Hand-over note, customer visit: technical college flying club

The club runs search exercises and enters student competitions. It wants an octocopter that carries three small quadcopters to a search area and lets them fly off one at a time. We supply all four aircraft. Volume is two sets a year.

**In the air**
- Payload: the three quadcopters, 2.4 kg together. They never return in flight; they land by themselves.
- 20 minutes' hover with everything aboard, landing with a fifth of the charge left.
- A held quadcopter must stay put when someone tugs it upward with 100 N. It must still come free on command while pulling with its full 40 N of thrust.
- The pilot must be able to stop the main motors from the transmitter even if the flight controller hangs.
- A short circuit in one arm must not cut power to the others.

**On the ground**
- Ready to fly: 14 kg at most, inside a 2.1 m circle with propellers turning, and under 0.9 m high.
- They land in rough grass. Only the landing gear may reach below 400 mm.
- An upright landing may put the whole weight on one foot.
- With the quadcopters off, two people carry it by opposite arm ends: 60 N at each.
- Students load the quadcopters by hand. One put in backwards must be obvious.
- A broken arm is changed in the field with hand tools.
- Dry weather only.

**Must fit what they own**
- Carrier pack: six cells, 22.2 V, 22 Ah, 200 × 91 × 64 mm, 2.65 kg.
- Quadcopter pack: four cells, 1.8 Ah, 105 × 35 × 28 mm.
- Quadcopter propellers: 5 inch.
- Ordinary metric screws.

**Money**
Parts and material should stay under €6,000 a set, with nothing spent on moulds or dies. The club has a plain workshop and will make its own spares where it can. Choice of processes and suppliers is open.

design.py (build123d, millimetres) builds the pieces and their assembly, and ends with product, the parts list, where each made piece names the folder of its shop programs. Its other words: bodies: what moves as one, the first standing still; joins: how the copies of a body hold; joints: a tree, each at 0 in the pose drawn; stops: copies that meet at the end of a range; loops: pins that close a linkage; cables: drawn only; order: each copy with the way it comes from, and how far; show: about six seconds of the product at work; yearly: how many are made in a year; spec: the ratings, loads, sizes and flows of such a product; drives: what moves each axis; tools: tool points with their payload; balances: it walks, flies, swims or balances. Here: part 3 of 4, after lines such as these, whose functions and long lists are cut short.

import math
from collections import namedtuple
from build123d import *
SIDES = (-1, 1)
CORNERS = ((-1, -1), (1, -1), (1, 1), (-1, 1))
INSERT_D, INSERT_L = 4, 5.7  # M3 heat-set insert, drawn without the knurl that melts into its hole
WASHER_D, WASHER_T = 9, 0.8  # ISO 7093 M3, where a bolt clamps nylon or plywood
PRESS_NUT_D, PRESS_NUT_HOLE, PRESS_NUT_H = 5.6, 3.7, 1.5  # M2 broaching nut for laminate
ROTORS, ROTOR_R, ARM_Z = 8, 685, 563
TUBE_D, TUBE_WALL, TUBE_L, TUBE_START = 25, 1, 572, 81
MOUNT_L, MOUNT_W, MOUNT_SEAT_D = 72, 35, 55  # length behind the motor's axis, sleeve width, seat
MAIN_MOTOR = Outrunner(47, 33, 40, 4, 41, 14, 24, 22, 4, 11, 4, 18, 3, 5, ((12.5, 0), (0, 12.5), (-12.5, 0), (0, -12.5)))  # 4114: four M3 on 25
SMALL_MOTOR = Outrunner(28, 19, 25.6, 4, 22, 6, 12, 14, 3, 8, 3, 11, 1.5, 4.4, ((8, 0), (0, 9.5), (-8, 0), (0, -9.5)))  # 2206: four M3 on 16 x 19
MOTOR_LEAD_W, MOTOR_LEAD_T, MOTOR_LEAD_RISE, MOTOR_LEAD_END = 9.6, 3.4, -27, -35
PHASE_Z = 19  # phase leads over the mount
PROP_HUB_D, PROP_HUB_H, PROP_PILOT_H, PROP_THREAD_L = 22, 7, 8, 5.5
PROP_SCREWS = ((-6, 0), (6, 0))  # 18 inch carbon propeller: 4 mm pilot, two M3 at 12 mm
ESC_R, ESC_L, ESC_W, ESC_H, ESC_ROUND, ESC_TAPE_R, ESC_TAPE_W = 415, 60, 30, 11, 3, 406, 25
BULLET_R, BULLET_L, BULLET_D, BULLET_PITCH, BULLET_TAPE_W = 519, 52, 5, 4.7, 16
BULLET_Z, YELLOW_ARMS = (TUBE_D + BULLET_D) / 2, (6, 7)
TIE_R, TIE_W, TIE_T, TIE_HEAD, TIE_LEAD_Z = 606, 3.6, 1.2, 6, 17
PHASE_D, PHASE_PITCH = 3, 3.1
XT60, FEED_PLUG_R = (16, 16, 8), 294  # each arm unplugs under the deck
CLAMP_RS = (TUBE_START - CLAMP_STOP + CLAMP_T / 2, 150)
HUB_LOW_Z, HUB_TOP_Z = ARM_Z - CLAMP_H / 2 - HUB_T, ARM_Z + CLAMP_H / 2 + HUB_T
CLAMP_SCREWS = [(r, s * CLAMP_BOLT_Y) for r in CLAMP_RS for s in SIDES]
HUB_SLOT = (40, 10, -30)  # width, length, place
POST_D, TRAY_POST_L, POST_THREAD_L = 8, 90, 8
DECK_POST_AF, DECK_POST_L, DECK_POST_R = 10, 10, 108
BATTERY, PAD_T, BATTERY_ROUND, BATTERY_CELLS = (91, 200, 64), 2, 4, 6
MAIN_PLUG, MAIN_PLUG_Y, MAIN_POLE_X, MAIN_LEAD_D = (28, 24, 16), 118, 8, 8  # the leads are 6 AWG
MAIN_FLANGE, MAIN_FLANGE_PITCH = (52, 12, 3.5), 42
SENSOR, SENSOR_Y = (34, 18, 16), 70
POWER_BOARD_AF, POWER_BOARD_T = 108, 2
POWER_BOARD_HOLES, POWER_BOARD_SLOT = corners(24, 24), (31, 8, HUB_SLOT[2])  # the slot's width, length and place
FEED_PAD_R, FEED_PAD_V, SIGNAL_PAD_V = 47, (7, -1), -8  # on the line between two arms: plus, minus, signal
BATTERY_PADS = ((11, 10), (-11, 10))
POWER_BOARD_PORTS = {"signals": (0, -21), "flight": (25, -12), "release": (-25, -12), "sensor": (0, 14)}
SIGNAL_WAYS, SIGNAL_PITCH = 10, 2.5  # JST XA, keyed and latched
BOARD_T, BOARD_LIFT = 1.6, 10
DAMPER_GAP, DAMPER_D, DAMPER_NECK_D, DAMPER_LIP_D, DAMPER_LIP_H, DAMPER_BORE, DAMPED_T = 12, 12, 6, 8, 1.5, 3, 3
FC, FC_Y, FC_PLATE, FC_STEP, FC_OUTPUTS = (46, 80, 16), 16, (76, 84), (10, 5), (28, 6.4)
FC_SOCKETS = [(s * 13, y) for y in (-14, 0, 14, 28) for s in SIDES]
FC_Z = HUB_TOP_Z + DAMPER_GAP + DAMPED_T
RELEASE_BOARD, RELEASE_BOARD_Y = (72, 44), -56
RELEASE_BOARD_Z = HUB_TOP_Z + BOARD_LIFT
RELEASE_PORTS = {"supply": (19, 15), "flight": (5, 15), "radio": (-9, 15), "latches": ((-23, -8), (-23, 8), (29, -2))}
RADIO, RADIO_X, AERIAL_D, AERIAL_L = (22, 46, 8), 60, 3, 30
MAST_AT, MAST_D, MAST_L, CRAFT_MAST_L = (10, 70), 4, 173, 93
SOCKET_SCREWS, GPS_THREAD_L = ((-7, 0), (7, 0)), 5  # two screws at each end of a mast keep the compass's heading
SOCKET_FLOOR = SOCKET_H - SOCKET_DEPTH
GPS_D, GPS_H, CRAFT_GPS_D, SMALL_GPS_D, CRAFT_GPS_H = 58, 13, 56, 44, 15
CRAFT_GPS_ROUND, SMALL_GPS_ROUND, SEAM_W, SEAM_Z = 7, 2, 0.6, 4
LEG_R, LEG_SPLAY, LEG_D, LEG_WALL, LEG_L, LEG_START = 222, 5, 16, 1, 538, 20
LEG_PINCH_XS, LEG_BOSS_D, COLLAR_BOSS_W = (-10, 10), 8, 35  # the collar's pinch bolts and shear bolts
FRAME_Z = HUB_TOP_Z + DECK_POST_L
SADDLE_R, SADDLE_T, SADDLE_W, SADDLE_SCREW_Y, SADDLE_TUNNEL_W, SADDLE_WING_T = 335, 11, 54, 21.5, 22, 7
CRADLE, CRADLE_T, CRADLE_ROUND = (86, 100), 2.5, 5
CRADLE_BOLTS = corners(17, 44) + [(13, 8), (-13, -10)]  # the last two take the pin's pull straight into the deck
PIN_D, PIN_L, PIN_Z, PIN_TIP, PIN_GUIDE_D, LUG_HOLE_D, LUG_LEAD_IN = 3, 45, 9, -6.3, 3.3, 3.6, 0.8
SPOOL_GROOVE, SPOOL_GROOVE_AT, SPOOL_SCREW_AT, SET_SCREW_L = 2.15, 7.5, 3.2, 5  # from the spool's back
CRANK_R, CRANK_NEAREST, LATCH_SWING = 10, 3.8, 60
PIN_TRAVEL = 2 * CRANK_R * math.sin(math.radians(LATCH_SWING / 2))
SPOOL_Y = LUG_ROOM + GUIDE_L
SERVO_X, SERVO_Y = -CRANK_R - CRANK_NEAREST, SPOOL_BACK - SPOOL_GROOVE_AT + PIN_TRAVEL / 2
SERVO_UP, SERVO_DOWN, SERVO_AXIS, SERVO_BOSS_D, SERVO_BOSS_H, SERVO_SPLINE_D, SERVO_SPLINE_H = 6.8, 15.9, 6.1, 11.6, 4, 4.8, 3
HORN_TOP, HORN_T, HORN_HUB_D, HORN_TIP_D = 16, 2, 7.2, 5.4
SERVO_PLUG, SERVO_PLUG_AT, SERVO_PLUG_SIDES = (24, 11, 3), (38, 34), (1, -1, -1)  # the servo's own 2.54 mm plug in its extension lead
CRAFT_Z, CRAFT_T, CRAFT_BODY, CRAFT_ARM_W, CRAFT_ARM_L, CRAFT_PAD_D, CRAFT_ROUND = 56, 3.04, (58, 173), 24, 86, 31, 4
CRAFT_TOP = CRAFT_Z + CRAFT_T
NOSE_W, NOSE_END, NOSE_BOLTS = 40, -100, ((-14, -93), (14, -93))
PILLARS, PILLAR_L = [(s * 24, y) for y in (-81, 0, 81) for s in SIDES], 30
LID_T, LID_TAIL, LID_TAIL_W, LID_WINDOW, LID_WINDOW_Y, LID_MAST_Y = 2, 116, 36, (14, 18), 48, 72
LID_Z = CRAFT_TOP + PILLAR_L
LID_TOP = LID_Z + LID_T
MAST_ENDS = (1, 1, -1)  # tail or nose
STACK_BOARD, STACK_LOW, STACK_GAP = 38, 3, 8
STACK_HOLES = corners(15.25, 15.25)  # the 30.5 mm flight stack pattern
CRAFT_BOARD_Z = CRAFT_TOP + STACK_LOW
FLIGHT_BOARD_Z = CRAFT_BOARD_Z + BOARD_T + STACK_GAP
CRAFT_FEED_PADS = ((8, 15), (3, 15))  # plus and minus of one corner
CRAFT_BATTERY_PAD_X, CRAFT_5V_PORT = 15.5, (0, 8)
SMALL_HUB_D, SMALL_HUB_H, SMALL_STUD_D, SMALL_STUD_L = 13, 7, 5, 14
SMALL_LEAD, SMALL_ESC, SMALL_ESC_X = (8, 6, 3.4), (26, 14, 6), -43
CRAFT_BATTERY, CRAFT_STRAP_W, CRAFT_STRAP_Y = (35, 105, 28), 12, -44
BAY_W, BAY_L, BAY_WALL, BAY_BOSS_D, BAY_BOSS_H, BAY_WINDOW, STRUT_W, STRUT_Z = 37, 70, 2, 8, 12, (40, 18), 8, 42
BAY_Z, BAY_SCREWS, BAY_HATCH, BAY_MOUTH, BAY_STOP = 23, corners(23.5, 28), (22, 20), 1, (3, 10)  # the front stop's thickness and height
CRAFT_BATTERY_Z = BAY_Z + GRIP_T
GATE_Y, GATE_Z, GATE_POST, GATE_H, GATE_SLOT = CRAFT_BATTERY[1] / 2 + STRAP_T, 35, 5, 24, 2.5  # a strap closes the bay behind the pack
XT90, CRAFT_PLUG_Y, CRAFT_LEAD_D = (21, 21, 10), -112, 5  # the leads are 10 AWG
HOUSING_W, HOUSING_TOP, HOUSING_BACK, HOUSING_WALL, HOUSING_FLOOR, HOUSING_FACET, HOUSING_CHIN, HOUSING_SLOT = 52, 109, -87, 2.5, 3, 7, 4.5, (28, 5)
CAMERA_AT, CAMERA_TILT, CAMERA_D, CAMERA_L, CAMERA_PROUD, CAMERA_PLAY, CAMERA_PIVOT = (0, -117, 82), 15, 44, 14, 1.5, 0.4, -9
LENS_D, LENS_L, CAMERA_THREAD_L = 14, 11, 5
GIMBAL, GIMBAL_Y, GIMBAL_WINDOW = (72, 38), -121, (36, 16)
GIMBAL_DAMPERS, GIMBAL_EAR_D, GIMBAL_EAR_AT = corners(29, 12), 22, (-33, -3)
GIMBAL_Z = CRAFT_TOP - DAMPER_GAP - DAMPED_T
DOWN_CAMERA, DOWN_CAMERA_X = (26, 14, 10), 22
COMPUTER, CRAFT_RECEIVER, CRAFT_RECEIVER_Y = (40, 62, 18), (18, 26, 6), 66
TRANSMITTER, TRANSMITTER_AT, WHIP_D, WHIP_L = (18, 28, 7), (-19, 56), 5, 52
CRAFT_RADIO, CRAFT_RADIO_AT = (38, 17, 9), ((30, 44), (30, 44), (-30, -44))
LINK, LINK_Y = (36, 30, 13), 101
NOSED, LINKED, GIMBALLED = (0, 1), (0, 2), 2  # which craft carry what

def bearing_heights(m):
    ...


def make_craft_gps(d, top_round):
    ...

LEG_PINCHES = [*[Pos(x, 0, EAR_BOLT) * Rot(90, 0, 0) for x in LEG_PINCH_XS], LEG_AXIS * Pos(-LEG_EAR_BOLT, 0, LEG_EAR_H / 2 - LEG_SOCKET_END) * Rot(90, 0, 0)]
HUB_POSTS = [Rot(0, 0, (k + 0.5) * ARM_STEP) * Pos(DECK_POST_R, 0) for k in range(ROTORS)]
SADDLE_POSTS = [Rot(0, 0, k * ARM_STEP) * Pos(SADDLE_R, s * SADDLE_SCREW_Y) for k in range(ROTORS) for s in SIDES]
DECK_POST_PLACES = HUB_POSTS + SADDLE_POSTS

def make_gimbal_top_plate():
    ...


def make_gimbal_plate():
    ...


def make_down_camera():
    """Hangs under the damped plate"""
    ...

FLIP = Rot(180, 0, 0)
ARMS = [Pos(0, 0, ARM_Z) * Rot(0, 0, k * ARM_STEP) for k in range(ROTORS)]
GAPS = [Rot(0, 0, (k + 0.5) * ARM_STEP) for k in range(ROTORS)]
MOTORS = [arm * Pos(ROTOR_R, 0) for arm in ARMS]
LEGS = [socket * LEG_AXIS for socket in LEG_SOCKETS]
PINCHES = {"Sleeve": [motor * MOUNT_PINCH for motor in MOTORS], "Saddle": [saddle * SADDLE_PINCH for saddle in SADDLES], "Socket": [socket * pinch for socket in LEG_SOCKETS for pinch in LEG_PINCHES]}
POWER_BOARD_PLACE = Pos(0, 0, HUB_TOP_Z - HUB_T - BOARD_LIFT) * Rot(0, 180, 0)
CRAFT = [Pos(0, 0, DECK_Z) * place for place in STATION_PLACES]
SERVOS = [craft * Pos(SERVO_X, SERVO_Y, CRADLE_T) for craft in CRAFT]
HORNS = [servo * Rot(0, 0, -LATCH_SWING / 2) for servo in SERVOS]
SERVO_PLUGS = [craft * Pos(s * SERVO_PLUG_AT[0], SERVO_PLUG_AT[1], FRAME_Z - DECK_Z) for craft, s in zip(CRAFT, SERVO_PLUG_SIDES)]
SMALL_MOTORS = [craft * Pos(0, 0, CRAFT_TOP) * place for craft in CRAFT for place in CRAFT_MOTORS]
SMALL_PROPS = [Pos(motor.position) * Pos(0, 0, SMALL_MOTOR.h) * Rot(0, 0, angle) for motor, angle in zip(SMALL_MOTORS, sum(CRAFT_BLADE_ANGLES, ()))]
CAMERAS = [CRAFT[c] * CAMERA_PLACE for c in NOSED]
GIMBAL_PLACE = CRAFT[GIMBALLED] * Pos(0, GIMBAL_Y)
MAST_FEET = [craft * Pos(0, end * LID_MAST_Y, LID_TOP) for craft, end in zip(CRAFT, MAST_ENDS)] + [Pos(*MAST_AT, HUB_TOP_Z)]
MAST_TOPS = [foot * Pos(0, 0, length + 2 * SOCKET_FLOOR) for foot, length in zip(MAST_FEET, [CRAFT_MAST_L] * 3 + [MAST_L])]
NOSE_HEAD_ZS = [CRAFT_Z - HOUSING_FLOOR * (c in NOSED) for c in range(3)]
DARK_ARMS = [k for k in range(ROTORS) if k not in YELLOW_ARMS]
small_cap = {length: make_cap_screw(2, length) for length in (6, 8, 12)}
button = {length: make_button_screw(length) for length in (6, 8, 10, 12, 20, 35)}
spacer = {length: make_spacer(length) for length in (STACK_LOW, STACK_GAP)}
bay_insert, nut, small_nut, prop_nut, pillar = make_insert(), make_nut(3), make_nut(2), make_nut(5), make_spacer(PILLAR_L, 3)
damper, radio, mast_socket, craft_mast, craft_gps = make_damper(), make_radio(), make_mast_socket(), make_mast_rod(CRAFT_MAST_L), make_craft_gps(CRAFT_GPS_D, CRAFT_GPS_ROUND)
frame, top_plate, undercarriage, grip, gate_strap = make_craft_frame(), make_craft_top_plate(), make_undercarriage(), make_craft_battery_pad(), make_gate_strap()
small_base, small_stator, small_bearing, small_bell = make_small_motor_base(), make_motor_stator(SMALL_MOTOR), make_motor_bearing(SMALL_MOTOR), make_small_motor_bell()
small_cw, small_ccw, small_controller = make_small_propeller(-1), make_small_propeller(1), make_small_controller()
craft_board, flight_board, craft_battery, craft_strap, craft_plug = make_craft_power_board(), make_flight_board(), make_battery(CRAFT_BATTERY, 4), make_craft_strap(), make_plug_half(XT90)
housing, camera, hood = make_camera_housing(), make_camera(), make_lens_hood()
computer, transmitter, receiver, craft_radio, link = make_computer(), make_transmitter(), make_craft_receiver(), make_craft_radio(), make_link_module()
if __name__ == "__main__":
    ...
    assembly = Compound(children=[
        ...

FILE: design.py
        *[craft * Pos(x, y, CRAFT_TOP) * spacer[STACK_LOW] for craft in CRAFT for x, y in STACK_HOLES],  # Short stack spacer
        *[craft * Pos(0, 0, CRAFT_BOARD_Z) * craft_board for craft in CRAFT],  # Craft power board
        *[craft * Pos(x, y, CRAFT_BOARD_Z + BOARD_T) * spacer[STACK_GAP] for craft in CRAFT for x, y in STACK_HOLES],  # Long stack spacer
        *[craft * Pos(0, 0, FLIGHT_BOARD_Z) * flight_board for craft in CRAFT],  # Flight board
        *[craft * Pos(x, y, FLIGHT_BOARD_Z + BOARD_T) * nut for craft in CRAFT for x, y in STACK_HOLES],  # Stack nut
        *[motor * small_base for motor in SMALL_MOTORS],  # Small motor base
        *[motor * small_stator for motor in SMALL_MOTORS],  # Small motor stator
        *[motor * Pos(0, 0, z) * small_bearing for motor in SMALL_MOTORS for z in bearing_heights(SMALL_MOTOR)],  # Small motor bearing
        *[motor * small_bell for motor in SMALL_MOTORS],  # Small motor bell
        *[motor * Pos(x, y, -CRAFT_T) * FLIP * button[6] for motor in SMALL_MOTORS for x, y in SMALL_MOTOR.holes],  # Small motor screw
        *[place * small_ccw for place in SMALL_PROPS[0::2]],  # Small propeller CCW
        *[place * small_cw for place in SMALL_PROPS[1::2]],  # Small propeller CW
        *[place * Pos(0, 0, SMALL_HUB_H) * prop_nut for place in SMALL_PROPS],  # Propeller nut
        *[motor * Pos(SMALL_ESC_X, 0) * small_controller for motor in SMALL_MOTORS],  # Small controller
        *[craft * Pos(0, 0, CRAFT_BATTERY_Z) * craft_battery for craft in CRAFT],  # Craft battery
        *[craft * Pos(0, 0, BAY_Z) * grip for craft in CRAFT],  # Craft battery pad
        *[craft * Pos(0, CRAFT_STRAP_Y, BAY_Z - BAY_WALL) * craft_strap for craft in CRAFT],  # Craft strap
        *[craft * Pos(0, GATE_Y, GATE_Z) * Rot(-90, 0, 0) * gate_strap for craft in CRAFT],  # Gate strap
        *[craft * Pos(0, CRAFT_PLUG_Y, BAY_Z) * craft_plug for craft in CRAFT],  # Craft socket
        *[craft * Pos(0, CRAFT_PLUG_Y, BAY_Z + XT90[2]) * FLIP * craft_plug for craft in CRAFT],  # Craft plug
        *[craft * Pos(0, CRAFT_RECEIVER_Y, CRAFT_TOP) * receiver for craft in CRAFT],  # Craft receiver
        *[craft * Pos(0, 0, LID_TOP) * computer for craft in CRAFT],  # Computer
        *[craft * Pos(*TRANSMITTER_AT, LID_TOP) * transmitter for craft in CRAFT],  # Video transmitter
        *[craft * Pos(*at, LID_TOP) * craft_radio for craft, at in zip(CRAFT, CRAFT_RADIO_AT)],  # Craft radio
        *[CRAFT[c] * Pos(0, LINK_Y, LID_TOP) * link for c in LINKED],  # Link module
        *[place * Pos(0, 0, SOCKET_FLOOR) * craft_mast for place in MAST_FEET[:3]],  # Craft mast
        *[MAST_TOPS[c] * craft_gps for c in LINKED],  # Craft GPS
        MAST_TOPS[1] * make_craft_gps(SMALL_GPS_D, SMALL_GPS_ROUND),  # Small GPS-1
        *[craft * Pos(x, y, z) * FLIP * button[12] for craft, z in zip(CRAFT, NOSE_HEAD_ZS) for x, y in NOSE_BOLTS],  # Nose bolt
        *[craft * Pos(x, y, z + CRAFT_T + HOUSING_FLOOR) * nut for craft, z in zip(CRAFT, NOSE_HEAD_ZS) for x, y in NOSE_BOLTS],  # Nose nut
        *[CRAFT[c] * housing for c in NOSED],  # Camera housing
        *[place * camera for place in CAMERAS],  # Camera
        *[place * Pos(s * HOUSING_W / 2, 0, CAMERA_PIVOT) * Rot(0, s * 90, 0) * small_cap[8] for place in CAMERAS for s in SIDES],  # Camera screw
        *[place * hood for place in CAMERAS],  # Lens hood
        GIMBAL_PLACE * Pos(0, 0, CRAFT_TOP) * make_gimbal_top_plate(),  # Gimbal top plate-1
        *[GIMBAL_PLACE * Pos(x, y, CRAFT_TOP - DAMPER_GAP / 2) * damper for x, y in GIMBAL_DAMPERS],  # Gimbal damper
        GIMBAL_PLACE * Pos(0, 0, GIMBAL_Z) * make_gimbal_plate(),  # Gimbal plate-1
        GIMBAL_PLACE * Pos(DOWN_CAMERA_X, 0, GIMBAL_Z) * make_down_camera(),  # Down camera-1
    ])


# ---------------------------------------------------------------- the product
def made(folder, material, finish):
    return {"folder": folder, "material": material, "finish": finish}


def unit(name, material, finish, grams, **more):
    return {"bought": name, "material": material, "finish": finish, "grams": grams, **more}


def standard(name, finish="blackened steel"):
    return {"bought": name, "finish": finish}


def thread(d, start, end, male=False):
    return {"male": male, "d": d, "pitch": {2: 0.4, 3: 0.5, 5: 0.8}[d], "from": list(start), "to": list(end)}


def round_spacer(length):
    return unit(f"aluminium round spacer M3 x {length}, plain, outside 6", "aluminium", "black anodised", round(0.055 * length, 2))


def threaded_spacer(length):
    return unit(f"aluminium round spacer M3 x {length}, threaded, outside 6", "aluminium", "black anodised", round(0.06 * length, 2), threads=[thread(3, (0, 0, 0), (0, 0, length))])


def base_threads(m):
    return [thread(3, (x, y, 0), (x, y, m.base_t)) for x, y in m.holes]


def lot(piece, count, k=0):
    """The k-th lot of so many copies of a piece."""
    return [f"{piece}-{k * count + n + 1}" for n in range(count)]


def one(piece, k=0):
    return f"{piece}-{k + 1}"


def spot(place, *point):
    return [round(v, 3) for v in (place * Pos(*point)).position]


def way(place, *direction):
    return [round(v, 5) for v in (place * Pos(*direction)).position - place.position]


LAMINATE, ALUMINIUM, HARD_ALLOY, NYLON = "phenolic laminate", "aluminium 6061-T6", "aluminium 7075-T6", "PA12"
CARBON, BLACK, WHITE, PALE = "#17181a plastic", "black plastic", "white plastic", "#e9e2c6 paint"
MAIN_UNIT = "brushless outrunner motor 4114, 340 KV, shaft 4, 25.2 V 22 A"
SMALL_UNIT = "brushless outrunner motor 2206, 2300 KV, shaft 5, 16.8 V 27 A"
SERVO_UNIT = "hobby servo micro 20 g with tapped arm and position wire, coreless, steel gears, 5 V, 0.45 N m"
MAIN_PLUG_UNIT, CRAFT_PLUG_UNIT, FEED_PLUG_UNIT = "anti-spark battery plug pair with flange, 10 mm, 250 A", "XT90 plug pair, 120 A peak", "keyed power plug pair with two signal pins, 30 A"
BULLETS = "3.5 mm bullet plugs, sleeved set of three, 40 A"
BALL_DAMPER = "rubber ball vibration damper 12 x 12"
GPS_THREADS = [thread(2, (x, y, 0), (x, y, GPS_THREAD_L)) for x, y in SOCKET_SCREWS]

pieces = {
    "Lower hub plate": made("lower_hub_plate", LAMINATE, CARBON),
    "Upper hub plate": made("upper_hub_plate", LAMINATE, CARBON),
    "Arm plug": made("arm_plug", NYLON, WHITE),
    "Leg plug": made("leg_plug", NYLON, WHITE),
    "Backing ring": made("backing_ring", "aluminium 5052-H32", "aluminium"),
    "Inner clamp": made("inner_clamp", ALUMINIUM, "black anodised"),
    "Outer clamp": made("outer_clamp", ALUMINIUM, "black anodised"),
    "Arm tube": made("arm_tube", ALUMINIUM, "black anodised"),
    "Motor mount": made("motor_mount", NYLON, WHITE),
    "Propeller cap": made("propeller_cap", ALUMINIUM, "black anodised"),
    "Leg socket": made("leg_socket", NYLON, BLACK),
    "Leg tube": made("leg_tube", HARD_ALLOY, "black anodised"),
    "Tray post": made("tray_post", ALUMINIUM, "aluminium"),
    "Battery tray": made("battery_tray", LAMINATE, CARBON),
    "Battery pad": made("battery_pad", "rubber", "black rubber"),
    "Power board": made("power_board", "FR4", "black plastic"),
    "Release board": made("release_board", "FR4", "red plastic"),
    "Controller plate": made("controller_plate", LAMINATE, CARBON),
    "Mast socket": made("mast_socket", ALUMINIUM, "black anodised"),
    "Carrier mast": made("carrier_mast", HARD_ALLOY, "black anodised"),
    "Deck post": made("deck_post", ALUMINIUM, "aluminium"),
    "Deck saddle": made("deck_saddle", NYLON, BLACK),
    "Deck frame": made("deck_frame", "plywood", "plywood"),
    "Deck skin": made("deck_skin", "PET", "#46464b plastic"),
    "Deck rim": made("deck_rim", "plywood", PALE),
    "Rear pad": made("rear_pad", "plywood", PALE),
    "Cradle": made("cradle", NYLON, WHITE),
    "Latch spool": made("latch_spool", "brass C360", "brass"),
    "Craft frame": made("craft_frame", HARD_ALLOY, "black anodised"),
    "Craft top plate": made("craft_top_plate", LAMINATE, CARBON),
    "Undercarriage": made("undercarriage", NYLON, WHITE),
    "Craft battery pad": made("craft_battery_pad", "rubber", "black rubber"),
    "Craft power board": made("craft_power_board", "FR4", "black plastic"),
    "Craft mast": made("craft_mast", HARD_ALLOY, "black anodised"),
    "Camera housing": made("camera_housing", NYLON, WHITE),
    "Lens hood": made("lens_hood", ALUMINIUM, "#c8281e anodised"),
    "Gimbal top plate": made("gimbal_top_plate", "PETG", WHITE),
    "Gimbal plate": made("gimbal_plate", "PETG", WHITE),

    "Motor base": unit(MAIN_UNIT, "aluminium 7075", "black anodised", 20, threads=base_threads(MAIN_MOTOR)),
    "Motor stator": unit(MAIN_UNIT, "copper on silicon steel", "#2b1c15 paint", 84),
    "Motor bearing": unit(MAIN_UNIT, "bearing steel", "steel", 1.7),
    "Motor bell": unit(MAIN_UNIT, "aluminium and steel", "black anodised", 60, threads=[thread(3, (x, y, MAIN_MOTOR.h), (x, y, MAIN_MOTOR.h - PROP_THREAD_L)) for x, y in PROP_SCREWS]),
    "Propeller CW": unit("carbon propeller 18 x 6.1 inch, clockwise", "carbon fibre", CARBON, 32),
    "Propeller CCW": unit("carbon propeller 18 x 6.1 inch, anticlockwise", "carbon fibre", CARBON, 32),
    "Speed controller": unit("three-phase speed controller 40 A, 25.2 V, with settable current limit, sleeved", "circuit board", "#2a2224 plastic", 42),
    "Controller tape": unit("cloth tape 25 mm", "fabric", "#55565a fabric", 1, flexible=True),
    "Phase plug": unit(BULLETS + ", black", "brass", BLACK, 7),
    "Yellow phase plug": unit(BULLETS + ", yellow", "brass", "yellow plastic", 7),
    "Plug tape": unit("insulating tape 16 mm", "PVC", BLACK, 0.5, flexible=True),
    "Cable tie": unit("nylon cable tie 3.6 x 150", "pa66", WHITE, 0.7, flexible=True),
    "Feed socket": unit(FEED_PLUG_UNIT, "pa6", BLACK, 3.5),
    "Feed plug": unit(FEED_PLUG_UNIT, "pa6", BLACK, 3.5),
    "Feed tie": unit("nylon cable tie 3.6 x 150, black", "pa66", BLACK, 0.7, flexible=True),
    "Leg band": unit("cloth tape 25 mm, grey", "fabric", "#77787c fabric", 0.4, flexible=True),
    "Foot": unit("round rubber ferrule for 16 mm tube", "rubber", "white rubber", 8),
    "Battery": unit("lithium polymer pack, six cells, 22.2 V 22 Ah 25 C, with balance lead", "lithium polymer", "#24262b plastic", 2650),
    "Battery strap": unit("hook-and-loop battery strap 20 x 400", "fabric", "black fabric", 7, flexible=True),
    "Battery socket": unit(MAIN_PLUG_UNIT, "pa6", "red plastic", 22),
    "Battery plug": unit(MAIN_PLUG_UNIT, "pa6", "red plastic", 20),
    "Current sensor": unit("Hall current sensor module 200 A", "circuit board", BLACK, 25),
    "Controller damper": unit(BALL_DAMPER + ", black", "rubber", "black rubber", 1),
    "Flight controller": unit("flight controller with gyroscopes, accelerometers and barometer, 5 V 2.5 W", "ABS", "#1d1d22 plastic", 38),
    "Control receiver": unit("2.4 GHz control receiver, 5 V 0.5 W", "ABS", BLACK, 12),
    "Telemetry radio": unit("telemetry radio 433 MHz, 5 V 0.5 W", "ABS", BLACK, 16),
    "Carrier GPS": unit("satellite receiver with compass, hexagonal, 5 V 0.3 W", "ABS", "#2b2d31 plastic", 30, threads=GPS_THREADS),
    "Deck strap": unit("webbing strap 20 x 600", "fabric", "#23263a fabric", 9, flexible=True),
    "Buckle": unit("ladder-lock buckle for 20 mm webbing", "acetal", WHITE, 3),
    "Servo": unit(SERVO_UNIT, "aluminium", "black anodised", 19),
    "Servo horn": unit(SERVO_UNIT, "aluminium", "aluminium", 1.2, threads=[thread(2, (CRANK_R, 0, HORN_TOP), (CRANK_R, 0, HORN_TOP - HORN_T))]),
    "Servo plug": unit("servo extension lead, four cores, 500 long, latching 2.54 mm plugs", "pa6", BLACK, 5),
    "Latch pin": standard(f"ISO2338 {PIN_D}x{PIN_L}", "steel"),
    "Spool screw": standard(f"ISO4026 M3x{SET_SCREW_L}"),

    "Small motor base": unit(SMALL_UNIT, "aluminium 7075", "black anodised", 4, threads=base_threads(SMALL_MOTOR)),
    "Small motor stator": unit(SMALL_UNIT, "copper on silicon steel", "copper", 13),
    "Small motor bearing": unit(SMALL_UNIT, "bearing steel", "steel", 0.6),
    "Small motor bell": unit(SMALL_UNIT, "aluminium and steel", "black anodised", 12, threads=[thread(5, (0, 0, SMALL_MOTOR.h), (0, 0, SMALL_MOTOR.h + SMALL_STUD_L), True)]),
    "Small propeller CCW": unit("three-blade propeller 5 x 4.5 inch, anticlockwise", "PC", "#4fe39a plastic", 4.5),
    "Small propeller CW": unit("three-blade propeller 5 x 4.5 inch, clockwise", "PC", "#4fe39a plastic", 4.5),
    "Small controller": unit("three-phase speed controller 30 A, 16.8 V, sleeved", "circuit board", BLACK, 7),
    "Flight board": unit("flight control board, 30.5 mm pattern, 5 V 1 W", "circuit board", "#3a1518 plastic", 7),
    "Craft battery": unit("lithium polymer pack, four cells, 14.8 V 1.8 Ah 75 C, with balance lead", "lithium polymer", "#33343a plastic", 200),
    "Craft strap": unit("hook-and-loop battery strap 12 x 200", "fabric", "black fabric", 2, flexible=True),
    "Gate strap": unit("hook-and-loop strap 12 x 130", "fabric", "black fabric", 1.3, flexible=True),
    "Craft socket": unit(CRAFT_PLUG_UNIT, "pa6", "#e8a21c plastic", 7),
    "Craft plug": unit(CRAFT_PLUG_UNIT, "pa6", "#e8a21c plastic", 7),
    "Craft receiver": unit("2.4 GHz micro receiver, 5 V 0.2 W", "circuit board", BLACK, 3),
    "Computer": unit("single-board computer in a vented case, 5 V 2 W", "ABS", "#1c1c28 plastic", 28),
    "Video transmitter": unit("5.8 GHz video transmitter with whip aerial, 5 V 1 W", "circuit board", BLACK, 11),

    "Craft radio": unit("telemetry radio stick, 5 V 0.5 W", "ABS", WHITE, 7),
    "Link module": unit("wireless network module, 5 V 1 W", "ABS", WHITE, 10),
    "Craft GPS": unit("satellite receiver with compass, 56 mm, 5 V 0.3 W", "ABS", BLACK, 26, threads=GPS_THREADS),
    "Small GPS": unit("satellite receiver with compass, 44 mm, 5 V 0.3 W", "ABS", BLACK, 18, threads=GPS_THREADS),
    "Camera": unit("round video camera 44 mm with lens, 5 V 1 W", "ABS", BLACK, 22,
                   threads=[thread(2, (s * CAMERA_D / 2, 0, CAMERA_PIVOT), (s * (CAMERA_D / 2 - CAMERA_THREAD_L), 0, CAMERA_PIVOT)) for s in SIDES]),
    "Down camera": unit("miniature video camera with lens, 5 V 1 W", "ABS", BLACK, 9),
    "Gimbal damper": unit(BALL_DAMPER + ", blue", "rubber", "#3fb4e0 rubber", 1),

    "Pillar": threaded_spacer(PILLAR_L),
    "Power board spacer": threaded_spacer(BOARD_LIFT),
    "Release board spacer": threaded_spacer(BOARD_LIFT),
    "Short stack spacer": round_spacer(STACK_LOW),
    "Long stack spacer": round_spacer(STACK_GAP),
    **{name: standard("ISO4762 " + size) for name, size in {
        "Lower hub screw": "M3x10", "Clamp screw": "M3x25", "Tube pin screw": "M3x10", "Motor screw": "M3x10", "Propeller screw": "M3x14", "Leg bolt": "M3x35", "Tray screw": "M3x8", "Flange bolt": "M3x12",
        "Shear bolt": "M3x40", "Sleeve bolt": "M3x20", "Saddle bolt": "M3x20", "Socket bolt": "M3x20", "Servo screw": "M2x8", "Crank screw": "M2x12", "Camera screw": "M2x8", "Mast screw": "M2x8", "GPS screw": "M2x6"}.items()},
    **{name: standard("ISO7380 " + size) for name, size in {
        "Upper hub screw": "M3x10", "Mount bolt": "M3x35", "Post screw": "M3x8", "Cradle bolt": "M3x20", "Bay screw": "M3x8", "Pillar screw": "M3x8", "Small motor screw": "M3x6", "Nose bolt": "M3x12",
        "Deck screw": "M3x12", "Spacer screw": "M3x8", "Release board screw": "M3x6", "Hanger screw": "M3x8", "Power board screw": "M3x6"}.items()},
    "Frame screw": standard("ISO10642 M3x8"),
    "Stack bolt": standard("ISO10642 M3x25"),
    "Bay insert": unit(f"heat-set brass insert M3 x {INSERT_L}, for a {INSERT_D} mm hole", "brass", "brass", 0.27, threads=[thread(3, (0, 0, 0), (0, 0, -INSERT_L))]),
    **{name + " nut": standard("ISO10511 M3", "zinc steel") for name in ("Mount", "Sleeve", "Socket", "Leg", "Flange", "Shear", "Saddle", "Cradle", "Stack", "Nose")},
    **{name + " washer": unit(f"large washer ISO7093 M3, {WASHER_D} x {WASHER_T}", "mild steel", "zinc steel", 0.35) for name in ("Mount", "Sleeve", "Socket", "Saddle", "Cradle")},
    "Mast nut": unit("broaching nut M2 for laminate, knurled shank", "mild steel", "zinc steel", 0.35, threads=[thread(2, (0, 0, -PRESS_NUT_H), (0, 0, PRESS_NUT_H))]),
    "Servo nut": standard("ISO4032 M2", "zinc steel"),
    "Propeller nut": standard("ISO7040 M5", "zinc steel"),
}
pieces["Deck post"]["threads"] = [thread(3, (0, 0, 0), (0, 0, DECK_POST_L))]
pieces["Tray post"]["threads"] = [thread(3, (0, 0, 0), (0, 0, POST_THREAD_L)), thread(3, (0, 0, TRAY_POST_L), (0, 0, TRAY_POST_L - POST_THREAD_L))]

UP, DOWN = [0, 0, 1], [0, 0, -1]
CRAFT_NAMES = ("left", "rear", "right")
ROTOR_NAMES = [f"rotor {k + 1}" for k in range(ROTORS)]
SMALL_ROTOR_NAMES = [f"{name} rotor {k + 1}" for name in CRAFT_NAMES for k in range(4)]
PROP_COPIES = [one(("Propeller CW", "Propeller CCW")[k % 2], k // 2) for k in range(ROTORS)]
SMALL_PROP_COPIES = [one(("Small propeller CCW", "Small propeller CW")[j % 2], j // 2) for j in range(len(SMALL_MOTORS))]
PLUG_COPIES = lot("Phase plug", len(DARK_ARMS)) + lot("Yellow phase plug", len(YELLOW_ARMS))
GPS_COPIES = ["Craft GPS-1", "Small GPS-1", "Craft GPS-2", "Carrier GPS-1"]
MAST_COPIES = lot("Craft mast", 3) + ["Carrier mast-1"]
DECK_POSTS = lot("Deck post", len(DECK_POST_PLACES))
CLIMB = 300


def put(copies, direction=UP, travel=60, **more):
    return {"put": [copies] if isinstance(copies, str) else copies, "from": direction, "travel": travel, **more}


def wind(copies, how="wound"):
    return {"put": [copies] if isinstance(copies, str) else copies, "in_place": how}


def motor_unit(prefix, k):
    return [one(prefix + " base", k), one(prefix + " stator", k), *lot(prefix + " bearing", 2, k), one(prefix + " bell", k)]


def pinch_steps(name, n):
    (head, tail), washers = [way(PINCHES[name][n], 0, 0, -s) for s in SIDES], lot(name + " washer", 2, n)
    return [put(washers[0], head, 15), put(one(name + " bolt", n), head, 30), put(washers[1], tail, 15), put(one(name + " nut", n), tail, 15)]


def arm_steps(k):
    """The saddle stays free on the tube until the deck has placed it."""
    arm, washers = ARMS[k], lot("Mount washer", 2, k)
    inward, outward, left, right = way(arm, -1, 0, 0), way(arm, 1, 0, 0), way(arm, 0, 1, 0), way(arm, 0, -1, 0)
    steps = [put(one("Arm tube", k)), put(one("Deck saddle", k), inward, 300)]
    if k % 2:
        steps += [put(one("Leg socket", k // 2), inward, 200), put(lot("Shear bolt", 2, k // 2), right, 50), put(lot("Shear nut", 2, k // 2), left, 15),
                  *[step for n in range(len(LEG_PINCH_XS)) for step in pinch_steps("Socket", k // 2 * len(LEG_PINCHES) + n)]]
    return steps + [
        put(one("Arm plug", k), outward), put(one("Motor mount", k), outward),
        put(washers[0], UP, 15), put(one("Mount bolt", k), UP, 50), put(washers[1], DOWN, 15), put(one("Mount nut", k), DOWN, 15), *pinch_steps("Sleeve", k),
        put(motor_unit("Motor", k)), put(one("Backing ring", k), DOWN, 30), put(lot("Motor screw", 4, k), DOWN, 30),
        put(one("Speed controller", k), UP, 30), wind(one("Controller tape", k)), put(PLUG_COPIES[k], UP, 30), wind(one("Plug tape", k)), wind(one("Cable tie", k), "tied"),
        put([one("Feed socket", k), one("Feed plug", k)], UP, 30), wind(one("Feed tie", k), "tied")]


def mast_steps(k):
    """The rod is bonded into its sockets with their holes in line."""
    foot, head = lot("Mast socket", 2, k)
    return [{"group": f"mast {k + 1}", "steps": [put(foot), put(MAST_COPIES[k], UP, 30), put(head, UP, 30), put(GPS_COPIES[k], UP, 30), put(lot("GPS screw", 2, k), DOWN, 15)]},
            put(f"@mast {k + 1}", UP, 40), put(lot("Mast screw", 2, k), UP, 50)]


def latch_steps(c):
    return [put(one("Cradle", c)), put(one("Latch spool", c), UP, 30), put(one("Latch pin", c), way(CRAFT[c], 0, 1, 0), 70), put(one("Spool screw", c), UP, 20),
            put([one("Servo", c), one("Servo horn", c)], UP, 40), put(lot("Servo screw", 2, c), UP, 30), put(lot("Servo nut", 2, c), DOWN, 10)]


def airframe_steps(c):
    ahead, motors = way(CRAFT[c], 0, -1, 0), range(4 * c, 4 * c + 4)
    steps = [put(one("Craft frame", c)), put(lot("Stack bolt", 4, c), DOWN, 35), put(lot("Short stack spacer", 4, c), UP, 30), put(one("Craft power board", c), UP, 30),
             put(lot("Long stack spacer", 4, c), UP, 30), put(one("Flight board", c), UP, 30), put(lot("Stack nut", 4, c), UP, 15), put(one("Craft receiver", c), UP, 30),
             *[put(motor_unit("Small motor", j), UP, 40) for j in motors], put(lot("Small motor screw", 16, c), DOWN, 20), put(lot("Small controller", 4, c), UP, 30)]
    if c in NOSED:
        steps += [put(one("Camera housing", c), ahead, 40), put(lot("Nose bolt", 2, c), DOWN, 20), {"put": lot("Nose nut", 2, c), "path": [[0, 0, 10], way(CRAFT[c], 0, 30, 0), [0, 0, 60]]},
                  put(one("Camera", c), way(CAMERAS[c], 0, 0, 1), 30), *[put(screw, way(CRAFT[c], s, 0, 0), 15) for screw, s in zip(lot("Camera screw", 2, c), SIDES)],
                  put(one("Lens hood", c), way(CAMERAS[c], 0, 0, 1), 20)]
    else:
        steps += [put("Gimbal top plate-1", UP, 30), put(lot("Nose bolt", 2, c), DOWN, 20), put(lot("Nose nut", 2, c), UP, 10),
                  put(lot("Gimbal damper", 4), DOWN, 20), put("Gimbal plate-1", DOWN, 20), put("Down camera-1", DOWN, 20)]
    return steps + [put(lot("Pillar", 6, c), UP, 40), put(lot("Pillar screw", 6, 2 * c), DOWN, 20)]


def craft_steps(c):
    """The cradle is the jig: the undercarriage is set in with the pin drawn back, the crank is coupled through its floor, and the craft is built up on it."""
    drawn_back = {one(piece, c): way(CRAFT[c], 0, PIN_TRAVEL, 0) for piece in ("Latch pin", "Latch spool", "Spool screw")}
    return [{"group": f"undercarriage {c + 1}", "steps": [put(one("Undercarriage", c)), put(lot("Bay insert", 4, c), UP, 15)]},
            put(f"@undercarriage {c + 1}", UP, 60, aside=drawn_back), put(one("Crank screw", c), UP, 60),
            put([one("Craft socket", c), one("Craft plug", c)], UP, 30), put(one("Craft battery pad", c), UP, 50),
            {"group": f"airframe {c + 1}", "steps": airframe_steps(c)}, put(f"@airframe {c + 1}", UP, 80), put(lot("Bay screw", 4, c), UP, 20),
            {"group": f"top plate {c + 1}", "steps": [put(one("Craft top plate", c)), put(lot("Mast nut", 2, c), DOWN, 10)]},
            put(f"@top plate {c + 1}", UP, 40), put(lot("Pillar screw", 6, 2 * c + 1), UP, 20),
            put([one("Computer", c), one("Video transmitter", c), one("Craft radio", c)] + ([one("Link module", LINKED.index(c))] if c in LINKED else []), UP, 30), *mast_steps(c),
            put(one("Craft battery", c), way(CRAFT[c], 0, 1, 0), 180), wind([one("Craft strap", c), one("Gate strap", c)], "threaded"),
            put(SMALL_PROP_COPIES[4 * c:4 * c + 4], UP, 30), put(lot("Propeller nut", 4, c), UP, 20)]


def copies_in(steps):
    return [name for step in steps for name in (copies_in(step["steps"]) if "group" in step else step["put"]) if name[0] != "@"]


# The hub is screwed together first; each arm then slides in to its shoulder, and from below is pinned with 0.5 N m and pinched with 0.8 N m
order = [
    put("Upper hub plate-1"), put(lot("Mast nut", 2, 3), DOWN, 10),
    *[step for k in range(ROTORS) for step in (put([one("Inner clamp", k), one("Outer clamp", k)], DOWN, 30), put(lot("Upper hub screw", len(CLAMP_SCREWS), k), UP, 20))],
    put(lot("Release board spacer", 4), UP, 20), put(lot("Spacer screw", 4), DOWN, 20), put(lot("Power board spacer", 4), DOWN, 20), put(lot("Hanger screw", 4), UP, 20),
    put("Release board-1", UP, 30), put(lot("Release board screw", 4), UP, 20),
    put(lot("Controller damper", 4), UP, 20), put("Controller plate-1", UP, 20), put("Flight controller-1", UP, 30), put(["Control receiver-1", "Telemetry radio-1"], UP, 30),
    put("Power board-1", DOWN, 50), put(lot("Power board screw", 4), DOWN, 20),
    {"group": "lower hub", "steps": [
        put("Lower hub plate-1"), put(lot("Tray post", 4), DOWN, 20), put(lot("Tray screw", 4), UP, 20), put("Current sensor-1", DOWN, 30),
        put(["Battery socket-1", "Battery plug-1"], DOWN, 30), put(lot("Flange bolt", 2), DOWN, 20), put(lot("Flange nut", 2), UP, 15)]},
    put("@lower hub", DOWN, 50), put(lot("Lower hub screw", ROTORS * len(CLAMP_RS)), DOWN, 20),
    *[step for k, arm in enumerate(ARMS) for step in (
        {"group": f"arm {k + 1}", "steps": arm_steps(k)}, put(f"@arm {k + 1}", way(arm, 1, 0, 0), 100), put(one("Tube pin screw", k), DOWN, 20), put(lot("Clamp screw", len(CLAMP_RS), k), DOWN, 35))],
    *[step for k, leg in enumerate(LEGS) for step in (
        {"group": f"leg {k + 1}", "steps": [put(one("Leg tube", k)), put(one("Leg plug", k), way(leg, 0, 0, 1)), wind(one("Leg band", k)), put(one("Foot", k), way(leg, 0, 0, -1), 30)]},
        put(f"@leg {k + 1}", way(leg, 0, 0, -1)), put(one("Leg bolt", k), way(leg, 0, -1, 0), 45), put(one("Leg nut", k), way(leg, 0, 1, 0), 15), *pinch_steps("Socket", (k + 1) * len(LEG_PINCHES) - 1))],
    {"group": "deck", "steps": [
        put("Deck frame-1"), put(DECK_POSTS, DOWN, 20), put(lot("Frame screw", len(DECK_POSTS)), UP, 20), put("Deck skin-1", UP, 20), put(["Deck rim-1", "Rear pad-1"], UP, 20),
        *[step for c in range(3) for step in ({"group": f"latch {c + 1}", "steps": latch_steps(c)}, put(f"@latch {c + 1}", UP, 40))],
        put(lot("Cradle washer", 3 * len(CRADLE_BOLTS)), UP, 30), put(lot("Cradle bolt", 3 * len(CRADLE_BOLTS)), UP, 30),
        put(lot("Cradle washer", 3 * len(CRADLE_BOLTS), 1), DOWN, 15), put(lot("Cradle nut", 3 * len(CRADLE_BOLTS)), DOWN, 15),
        put(lot("Servo plug", 3), DOWN, 20), wind("Deck strap-1", "threaded"), put("Buckle-1", UP, 20)]},
    put("@deck", UP, 80), put(lot("Post screw", len(HUB_POSTS)), DOWN, 60), put(lot("Deck screw", len(SADDLE_POSTS)), DOWN, 50),
    *[step for k in range(ROTORS) for step in pinch_steps("Saddle", k)], *mast_steps(3),
    put("Battery tray-1", DOWN, 30), put(lot("Tray screw", 4, 1), DOWN, 20), put("Battery pad-1", [0, 1, 0], 240),
    put("Battery-1", [0, 1, 0], 260), wind(lot("Battery strap", 2), "threaded"),
    put(PROP_COPIES, UP, 30), put(lot("Propeller cap", ROTORS), UP, 20), put(lot("Propeller screw", 2 * ROTORS), UP, 25),
    *[step for c in range(3) for step in craft_steps(c)],
]

bodies, joints, drives, loops, stops = {"carrier": ["Lower hub plate-1"]}, [], [], [], []
for k, name in enumerate(ROTOR_NAMES):
    bodies[name] = [one("Motor bell", k), PROP_COPIES[k], one("Propeller cap", k), *lot("Propeller screw", 2, k)]
    joints.append({"name": name, "type": "hinge", "on": "carrier", "moves": name, "at": spot(MOTORS[k], 0, 0, MAIN_MOTOR.h / 2), "axis": UP})
    drives.append({"joint": name, "by": [one("Motor stator", k), one("Motor bell", k)], "rated": 0.35, "peak": 0.6, "speed": 5500 * 6})  # the peak is at the controllers' 22 A limit
for c, name in enumerate(CRAFT_NAMES):
    rotors = {SMALL_ROTOR_NAMES[j]: [one("Small motor bell", j), SMALL_PROP_COPIES[j], one("Propeller nut", j)] for j in range(4 * c, 4 * c + 4)}
    bodies[f"{name} crank"] = [one("Servo horn", c), one("Crank screw", c)]
    bodies[f"{name} pin"] = [one("Latch spool", c), one("Latch pin", c), one("Spool screw", c)]
    bodies[f"{name} craft"] = [copy for copy in copies_in(craft_steps(c)) if not any(copy in moving for moving in (*rotors.values(), bodies[f"{name} crank"]))]
    bodies.update(rotors)
    joints += [
        {"name": f"{name} latch", "type": "hinge", "on": "carrier", "moves": f"{name} crank", "at": spot(SERVOS[c], 0, 0, SERVO_UP + SERVO_BOSS_H), "axis": UP, "range": [0, LATCH_SWING]},
        {"name": f"{name} pin", "type": "slide", "on": "carrier", "moves": f"{name} pin", "at": spot(CRAFT[c], 0, SPOOL_Y, PIN_Z), "axis": way(CRAFT[c], 0, 1, 0), "range": [0, round(PIN_TRAVEL, 3)]},
        {"name": f"{name} lift", "type": "slide", "on": "carrier", "moves": f"{name} craft", "at": spot(CRAFT[c], 0, 0, PIN_Z), "axis": UP, "range": [0, CLIMB], "comes_out": True, "holds_by": "load", "after": {f"{name} latch": LATCH_SWING}}]
    loops.append({"between": [f"{name} pin", f"{name} crank"], "type": "slot", "at": spot(HORNS[c], CRANK_R, 0, PIN_Z - CRADLE_T), "axis": UP, "along": way(CRAFT[c], 1, 0, 0)})
    stops += [{"joint": f"{name} pin", "at": at, "between": [one("Latch spool", c), one("Cradle", c)]} for at in (0, round(PIN_TRAVEL, 3))]
    stops.append({"joint": f"{name} lift", "at": 0, "between": [one("Undercarriage", c), one("Cradle", c)]})
    # 45 N on the pin, which drags with 20 N while a craft pulls at it with full thrust
    drives.append({"joint": f"{name} latch", "by": [one("Servo", c), one("Servo horn", c)], "rated": 0.15, "peak": 0.45, "speed": 600})
for j, name in enumerate(SMALL_ROTOR_NAMES):
    joints.append({"name": name, "type": "hinge", "on": f"{CRAFT_NAMES[j // 4]} craft", "moves": name, "at": spot(SMALL_MOTORS[j], 0, 0, SMALL_MOTOR.h / 2), "axis": UP})
    drives.append({"joint": name, "by": [one("Small motor stator", j), one("Small motor bell", j)], "rated": 0.06, "peak": 0.11, "speed": 26000 * 6})

joins = [
    *[join for k in range(ROTORS) for join in (
        *[[one(piece, k), one("Arm tube", k), "clamp"] for piece in ("Inner clamp", "Outer clamp", "Deck saddle", "Motor mount")], [one("Cable tie", k), one("Arm tube", k), "tie"],
        [one("Feed tie", k), one("Arm tube", k), "tie"], [one("Feed tie", k), one("Feed socket", k), "tie"],
        [one("Controller tape", k), one("Arm tube", k), "glue"], [one("Controller tape", k), one("Speed controller", k), "glue"],
        [one("Plug tape", k), one("Arm tube", k), "glue"], [one("Plug tape", k), PLUG_COPIES[k], "glue"])],
    *[join for k in range(len(LEGS)) for join in (
        [one("Leg socket", k), one("Arm tube", 2 * k + 1), "clamp"], [one("Leg socket", k), one("Leg tube", k), "clamp"], [one("Foot", k), one("Leg tube", k), "press"], [one("Leg band", k), one("Leg tube", k), "glue"])],
    *[[name, other, "tie"] for name in lot("Battery strap", 2) for other in ("Battery-1", "Battery tray-1")],
    ["Battery pad-1", "Battery tray-1", "glue"], ["Current sensor-1", "Lower hub plate-1", "glue"],
    *[[name, plate, "snap"] for name in lot("Controller damper", 4) for plate in ("Upper hub plate-1", "Controller plate-1")],
    ["Flight controller-1", "Controller plate-1", "glue"], ["Control receiver-1", "Upper hub plate-1", "glue"], ["Telemetry radio-1", "Upper hub plate-1", "glue"],
    *[[mast, socket, "glue"] for k, mast in enumerate(MAST_COPIES) for socket in lot("Mast socket", 2, k)],
    *[[nut, plate, "press"] for k, plate in enumerate(lot("Craft top plate", 3) + ["Upper hub plate-1"]) for nut in lot("Mast nut", 2, k)],
    *[[name, "Deck frame-1", "glue"] for name in DECK_POSTS + lot("Servo plug", 3)],
    *[[layer, "Deck skin-1", "glue"] for layer in ("Deck frame-1", "Deck rim-1", "Rear pad-1")], ["Deck strap-1", "Deck frame-1", "tie"], ["Deck strap-1", "Buckle-1", "sew"],
    *[join for c in range(3) for join in (
        *[[name, one("Undercarriage", c), "press"] for name in lot("Bay insert", 4, c)],
        [one("Craft receiver", c), one("Craft frame", c), "glue"], *[[one(piece, c), one("Undercarriage", c), "glue"] for piece in ("Craft socket", "Craft battery pad")],
        [one("Craft strap", c), one("Craft battery", c), "tie"], *[[one(piece, c), one("Undercarriage", c), "tie"] for piece in ("Craft strap", "Gate strap")],
        *[[name, one("Craft frame", c), "glue"] for name in lot("Small controller", 4, c)],
        *[[one(piece, c), one("Craft top plate", c), "glue"] for piece in ("Computer", "Video transmitter", "Craft radio")])],
    *[[one("Link module", n), one("Craft top plate", c), "glue"] for n, c in enumerate(LINKED)],
    *[[one("Lens hood", c), one("Camera", c), "glue"] for c in NOSED],
    *[[name, plate, "snap"] for name in lot("Gimbal damper", 4) for plate in ("Gimbal top plate-1", "Gimbal plate-1")], ["Down camera-1", "Gimbal plate-1", "glue"],
]


def on(place, *points):
    return [spot(place, *point) for point in points]


def lead(d, colours, body, points):
    """A cable that flows through its points; several colours make a flat lead of so many cores."""
    spans = [(Vector(b) - Vector(a)).normalized() for a, b in zip(points, points[1:])]
    headings = [(a + b).normalized() for a, b in zip(spans[:1] + spans, spans + spans[-1:])]
    cores, across, sides = colours.split(), Vector(0.1, 1, 0), []
    for heading in headings:
        across = (across - heading * across.dot(heading)).normalized()
        sides.append(across * d)
    rounded = lambda vector: [round(v, 3) for v in vector]
    return [{"d": d, "finish": f"{colour} rubber", "through": [[body, rounded(Vector(point) + side * (k - (len(cores) - 1) / 2)), rounded(heading)] for point, heading, side in zip(points, headings, sides)]}
            for k, colour in enumerate(cores)]


def arm_leads(k):
    """Feeds and signal from the power board through the arm's plug to the speed controller, and three phases on to the motor."""
    arm, gap, leads = ARMS[k], GAPS[k], []
    esc_z, plug_z, board, run = (TUBE_D + ESC_H) / 2, (TUBE_D + XT60[2]) / 2, POWER_BOARD_PLACE.position.Z - POWER_BOARD_T, ARM_Z - 6
    for d, colour, y, v in zip((3.5, 3.5, 2), ("red", "black", "black"), (-4, 0, 3.4), [-v for v in (*FEED_PAD_V, SIGNAL_PAD_V)]):
        leads.extend(lead(d, colour, "carrier", on(arm, (ESC_R - ESC_L / 2, 1.6 * y, esc_z), (SADDLE_R + 20, y, 18.8), (SADDLE_R - 6, y, 18.6), (FEED_PLUG_R + XT60[1], y, plug_z))))
        leads.extend(lead(d, colour, "carrier", on(arm, (FEED_PLUG_R - XT60[1], y, plug_z), (266, y + 3, plug_z), (250, y + 17, 16), (LEG_R, y + 32, 12), (175, y + 46, 2))
                          + on(gap, (140, v, run), (100, v, run), (FEED_PAD_R + 20, v, run), (FEED_PAD_R + 7, v, run + 3), (FEED_PAD_R, v, board))))
    for p in (-1, 0, 1):
        y = p * PHASE_PITCH
        leads.extend(lead(PHASE_D, "black", "carrier", on(arm, (ESC_R + ESC_L / 2, 8 * p, esc_z), (460, 7 * p, esc_z - 1), (480, p * BULLET_PITCH, BULLET_Z), (BULLET_R - BULLET_L / 2, p * BULLET_PITCH, BULLET_Z))))
        leads.extend(lead(PHASE_D, "black", "carrier", on(arm, (BULLET_R + BULLET_L / 2, p * BULLET_PITCH, BULLET_Z), (560, y, BULLET_Z - 0.5), (588, y, BULLET_Z - 0.5), (TIE_R, y, TIE_LEAD_Z),
                                                          (ROTOR_R - MOUNT_L + 2, y, PHASE_Z), (ROTOR_R - MOUNT_L + 14, y, PHASE_Z), (ROTOR_R + MOTOR_LEAD_END, y, PHASE_Z))))
    return leads


def hub_leads():
    release, top, under, slot, leads = RELEASE_BOARD_Z + BOARD_T, FC_Z + FC[2], FRAME_Z - 3.5, HUB_SLOT[2], []
    low, sensor, through = HUB_LOW_Z - MAIN_FLANGE[2] - MAIN_PLUG[2] / 2, HUB_LOW_Z - SENSOR[2] / 2, POWER_BOARD_SLOT[2]
    below = lambda x, y, drop=0: spot(POWER_BOARD_PLACE, x, y, POWER_BOARD_T + drop)
    header = lambda at, rise=0: (at[0], RELEASE_BOARD_Y + at[1], release + rise)
    socket = lambda k, rise=0: (FC_SOCKETS[k][0], FC_Y + FC_SOCKETS[k][1], top - 1 + rise)
    run = lambda d, colour, *points: leads.extend(lead(d, colour, "carrier", points))
    for (pad_x, y), colour in zip(BATTERY_PADS, ("red", "black")):  # they pass on each side of the rear fuse
        x, end = math.copysign(MAIN_POLE_X, -pad_x), MAIN_PLUG_Y + MAIN_PLUG[1]
        bend = [(x, end + 8 + 29 * math.sin(math.radians(a)), low - 29 + 29 * math.cos(math.radians(a))) for a in range(0, 181, 45)]
        run(MAIN_LEAD_D, colour, (x, end, low), *bend, (x, BATTERY[1] / 2, bend[-1][2]))
        run(MAIN_LEAD_D, colour, (x, MAIN_PLUG_Y - MAIN_PLUG[1], low), (x, SENSOR_Y + SENSOR[1] / 2, sensor - 2))
        run(MAIN_LEAD_D, colour, below(pad_x, y), below(pad_x, y + 2, 11), below(pad_x, y + 11, 24), below(pad_x, y + 28, 31), (-pad_x, SENSOR_Y - SENSOR[1] / 2, sensor))
    x, y = POWER_BOARD_PORTS["sensor"]
    run(2, "white", below(x, y), below(x, y + 1, 20), below(1, y + 10, 36), below(2, y + 30, 39), (0, SENSOR_Y - SENSOR[1] / 2, sensor - 5))
    y, pin = POWER_BOARD_PORTS["signals"][1], FC_Y - (FC[1] - FC_STEP[0]) / 2
    for k, colour in enumerate(("orange", "red", "white", "red", "black", "black", "orange", "red", "white", "orange")):
        x, arch = (k - (SIGNAL_WAYS - 1) / 2) * SIGNAL_PITCH, 4 * (k % 3)
        run(1.2, colour, below(-x, y), below(-x, y, 14), below(-x, (y + through) / 2, 18.5), below(-x, through, 14), below(-x, through), (x, slot, top + arch),
            (x, (slot + pin) / 2, top + 6 + arch), (x, pin, top + arch + 1), (x, pin, top))
    rising = lambda name, s: [below(*POWER_BOARD_PORTS[name]), below(*POWER_BOARD_PORTS[name], 12), below(-s * 20, -21, 22), below(-s * 14, through + 1, 12), below(-s * 13.8, through), (s * 15, slot - 1, HUB_TOP_Z - 3)]
    run(2.5, "red", *rising("flight", -1), (-17, slot - 1, FC_Z), (-22, slot, top + 6), (-19, -17, top + 18), (-14, -2, top + 13), socket(0))
    run(2, "red", *rising("release", 1), (16, slot + 1, release + 7), (17, slot + 1, release + 16), (18, slot - 5, release + 22), header(RELEASE_PORTS["supply"], 15), header(RELEASE_PORTS["supply"]))
    run(2, "orange", header(RELEASE_PORTS["flight"]), header(RELEASE_PORTS["flight"], 20), (14, -52, top + 14), (30, -62, top + 13), (38, -48, top + 14), (27, -26, top + 20), (15, -4, top + 20), socket(1, 10), socket(1))
    run(1.5, "orange", (-RADIO_X - 4, -RADIO[1] / 2, under - 2), (-RADIO_X - 2, -32, under - 2), (-52, -38, under - 2), (-44, -38, under - 1), (-40, -37, FRAME_Z + 4), (-38, -36, top + 4),
        (-40, -46, top + 15), (-26, -64, top + 15), (-13, -56, top + 14), header(RELEASE_PORTS["radio"], 20), header(RELEASE_PORTS["radio"]))
    for s, k in zip(SIDES, (2, 3)):
        run(1.5, "white", (s * RADIO_X, -RADIO[1] / 2, under - 2), (s * (RADIO_X - 2), -30, under - 2), (s * 50, -33, under - 2), (s * 43, -28, under - 1), (s * 41, -18, FRAME_Z + 3),
            (s * 40, -6, top), (s * 28, 8, top + 14), (s * 16, 15, top + 10), socket(k))
    x, y, z = MAST_TOPS[3].position
    run(2.5, "#55565a", (x - 25, y, z + SEAM_Z), (x - 45, y, z - 14), (x - 61, y, z - 44), (x - 64, y, z - 76), (x - 52, y - 2, z - 104), (x - 34, y - 12, top + 26), socket(6, 10), socket(6))
    ways = (((-88, -24), (-140, -38), (-180, -68)), ((-70, -43), (-80, -32), (-82, 10), (-76, 90), (-76, 170), (-80, 268)), ((88, -26), (140, -42), (170, -66)))
    for craft, plug, at, across, turn in zip(CRAFT, SERVO_PLUGS, RELEASE_PORTS["latches"], ways, SERVO_PLUG_SIDES):
        s, y, z, end = math.copysign(1, at[0]), RELEASE_BOARD_Y + at[1], -SERVO_PLUG[2] / 2, turn * SERVO_PLUG[0] / 2
        exit_y, exit_z = SERVO_Y + SERVO_AXIS, CRADLE_T + 4 - SERVO_DOWN
        run(1.1, "brown red orange white", *on(craft, (SERVO_X, exit_y, exit_z), (SERVO_X + turn, exit_y + 3.5, exit_z), (SERVO_X + turn * 6, SERVO_PLUG_AT[1] - 1, exit_z)), spot(plug, -end, 0, z))
        run(1.1, "brown red orange white", header(at), header(at, 14), (s * 33, y, release + 20), (s * 39.5, y, release + 14), (s * 40, y, release), (s * 42, y, under + 1), (s * 50, y, under), *[(*p, under) for p in across],
            *on(plug, (2 * end, 0, z - 1), (end, 0, z)))
    return leads


def craft_leads(c):
    craft, board, socket_y, socket_z, leads = CRAFT[c], CRAFT_BOARD_Z + BOARD_T, STACK_BOARD / 2 - 0.5, FLIGHT_BOARD_Z + BOARD_T + 1.5, []
    run = lambda d, colour, *points: leads.extend(lead(d, colour, f"{CRAFT_NAMES[c]} craft", [*points]))
    for motor, (sx, sy) in zip(SMALL_MOTORS[4 * c:], CORNERS):
        inner, outer = SMALL_ESC_X - SMALL_ESC[0] / 2, SMALL_ESC_X + SMALL_ESC[0] / 2
        for p in (-1, 0, 1):
            run(1.6, "black", *on(motor, (-(SMALL_MOTOR.base_d + SMALL_LEAD[0]) / 2 - 1, 1.8 * p, 1.8), (outer, 3 * p, 2.5)))
        for (x, y), colour, v in zip(CRAFT_FEED_PADS, ("red", "black"), (2.5 * sx * sy, -2.5 * sx * sy)):
            run(2, colour, *on(motor, (inner, v, 3), (inner - 10, v, 4)), *on(craft, (sx * (x + 11), sy * (50 - x), board + 3), (sx * (x + 1), sy * (y + 13), board + 4.5), (sx * x, sy * (y + 5), board + 3), (sx * x, sy * y, board)))
        run(1, "white", *on(motor, (inner, 0, 4.5), (inner - 10, 0, 7)), *on(craft, (sx * 20, sy * 42, socket_z - 2), (sx * 9, sy * 27, socket_z), (sx * 8, sy * socket_y, socket_z)))
    curl, plug_z = (1, -1, -1)[c], BAY_Z + XT90[2] / 2
    for s, colour in zip(SIDES, ("black", "#e0b030" if c in NOSED else "black")):
        x, r = s * XT90[0] / 4, 19 - s * curl * 2.6
        loop = [(x + curl * r * (1 - math.cos(math.radians(a))), CRAFT_PLUG_Y - XT90[1] - 2 - r * math.sin(math.radians(a)), plug_z - a / 15) for a in (0, 45, 90, 135, 180)]
        run(CRAFT_LEAD_D, colour, *on(craft, (x, CRAFT_PLUG_Y - XT90[1], plug_z), *loop[1:], (loop[-1][0] - curl, -112, plug_z - 5), (curl * 21 + x, -88, plug_z + 12), (x + curl * 4, -68, plug_z + 18), (x, -CRAFT_BATTERY[1] / 2, plug_z + 18)))
        run(CRAFT_LEAD_D, ("black", "red")[s > 0], *on(craft, (x, CRAFT_PLUG_Y + XT90[1], plug_z), (s * 8, -80, plug_z + 1), (s * 19, -64, 32), (s * 33, -46, 39), (s * 39, -28, 50), (s * 37, -16, 63),
                                                       (s * 28, -9, board + 4), (s * 20, -7, board + 4.2), (s * CRAFT_BATTERY_PAD_X, 0, board + 0.8)))
    run(1.2, "red black white", *on(craft, (*CRAFT_5V_PORT, board), (*CRAFT_5V_PORT, FLIGHT_BOARD_Z)))
    end, top = MAST_ENDS[c], LID_TOP + CRAFT_MAST_L + 2 * SOCKET_FLOOR
    down = lambda x, end: [(x, end * (LID_WINDOW_Y + 1), LID_Z + 1), (x, end * (LID_WINDOW_Y - 7), LID_Z - 10), (x, end * 28, socket_z), (x, end * socket_y, socket_z)]
    slack = (((-14, 0, 0), (-17, 0, 10), (-32, 0, 27), (-50, -1, 32), (-57, -3, 22), (-42, -4, 12), (-20, -5, 19), (-6, -6, 38), (3, -8, 66)),  # the left lead's spare length stands in a loop
             ((-14, 0, 0), (-9, 0, 14), (-6, -2, 32), (-14, -5, 52), (-4, -12, 70)), ((14, 0, 0), (11, 0, 20), (5, -3, 50)))[c]
    run(2, "black", *on(craft, *[(x, end * (LID_MAST_Y + y), top - drop) for x, y, drop in slack], (4, end * (LID_WINDOW_Y + 5), LID_TOP + 16), *down(4, end)))
    if c == GIMBALLED:  # the computer's lead to the flight board arches over it
        run(2, "orange", *on(craft, (-14, 10, LID_TOP + COMPUTER[2]), (-16, 10, 122), (-8, 10, 133), (12, 10, 135), (34, 11, 127), (42, 13, 108), (38, 15, 88), (30, 12, socket_z + 1), (socket_y, 7, socket_z)))
    run(1.1, "black red orange", *on(craft, (0, COMPUTER[1] / 2, LID_TOP + 12), (0, LID_WINDOW_Y - 7, LID_TOP + 11), (0, LID_WINDOW_Y, LID_TOP + 6), *down(0, 1)))
    run(1.2, "red", *on(craft, (TRANSMITTER_AT[0] + TRANSMITTER[0] / 2, TRANSMITTER_AT[1] + 4, LID_TOP + 5), (-5, TRANSMITTER_AT[1], LID_TOP + 5), *down(-4, 1)))
    run(1.2, "white", *on(craft, (0, CRAFT_RECEIVER_Y - CRAFT_RECEIVER[1] / 2, CRAFT_TOP + 3), (-1, 42, CRAFT_TOP + 6), (-2, 28, socket_z - 1), (-2, socket_y, socket_z - 1)))
    x, y = CRAFT_RADIO_AT[c]
    s = math.copysign(1, x)
    run(1.5, "white", *on(craft, (x + s * 6, y - s * CRAFT_RADIO[1] / 2, LID_TOP + 4), (x + s * 6, y - s * 18, LID_TOP + 6), (x, y - s * 28, LID_TOP + 8), (s * COMPUTER[0] / 2, y - s * 30, LID_TOP + 9)))
    if c in LINKED:
        run(1.5, "white", *on(craft, (12, LINK_Y - LINK[1] / 2, LID_TOP + 7), (15, 70, LID_TOP + 12), (14, 50, LID_TOP + 14), (12, COMPUTER[1] / 2, LID_TOP + 12)))
    if c in NOSED:
        run(1.5, "red", spot(CAMERAS[c], 0, 0, -CAMERA_L), *on(craft, (0, -80, socket_z), (-2, -socket_y, socket_z)))
    else:
        run(1.5, "red", *on(craft, (DOWN_CAMERA_X, GIMBAL_Y + DOWN_CAMERA[1] / 2, GIMBAL_Z - 6), (DOWN_CAMERA_X + 3, -102, GIMBAL_Z - 5), (32, -93, CRAFT_Z - 5), (33, -85, CRAFT_TOP + 5), (26, -66, socket_z),
                            (2, -36, socket_z + 3), (-2, -socket_y, socket_z)))
    return leads
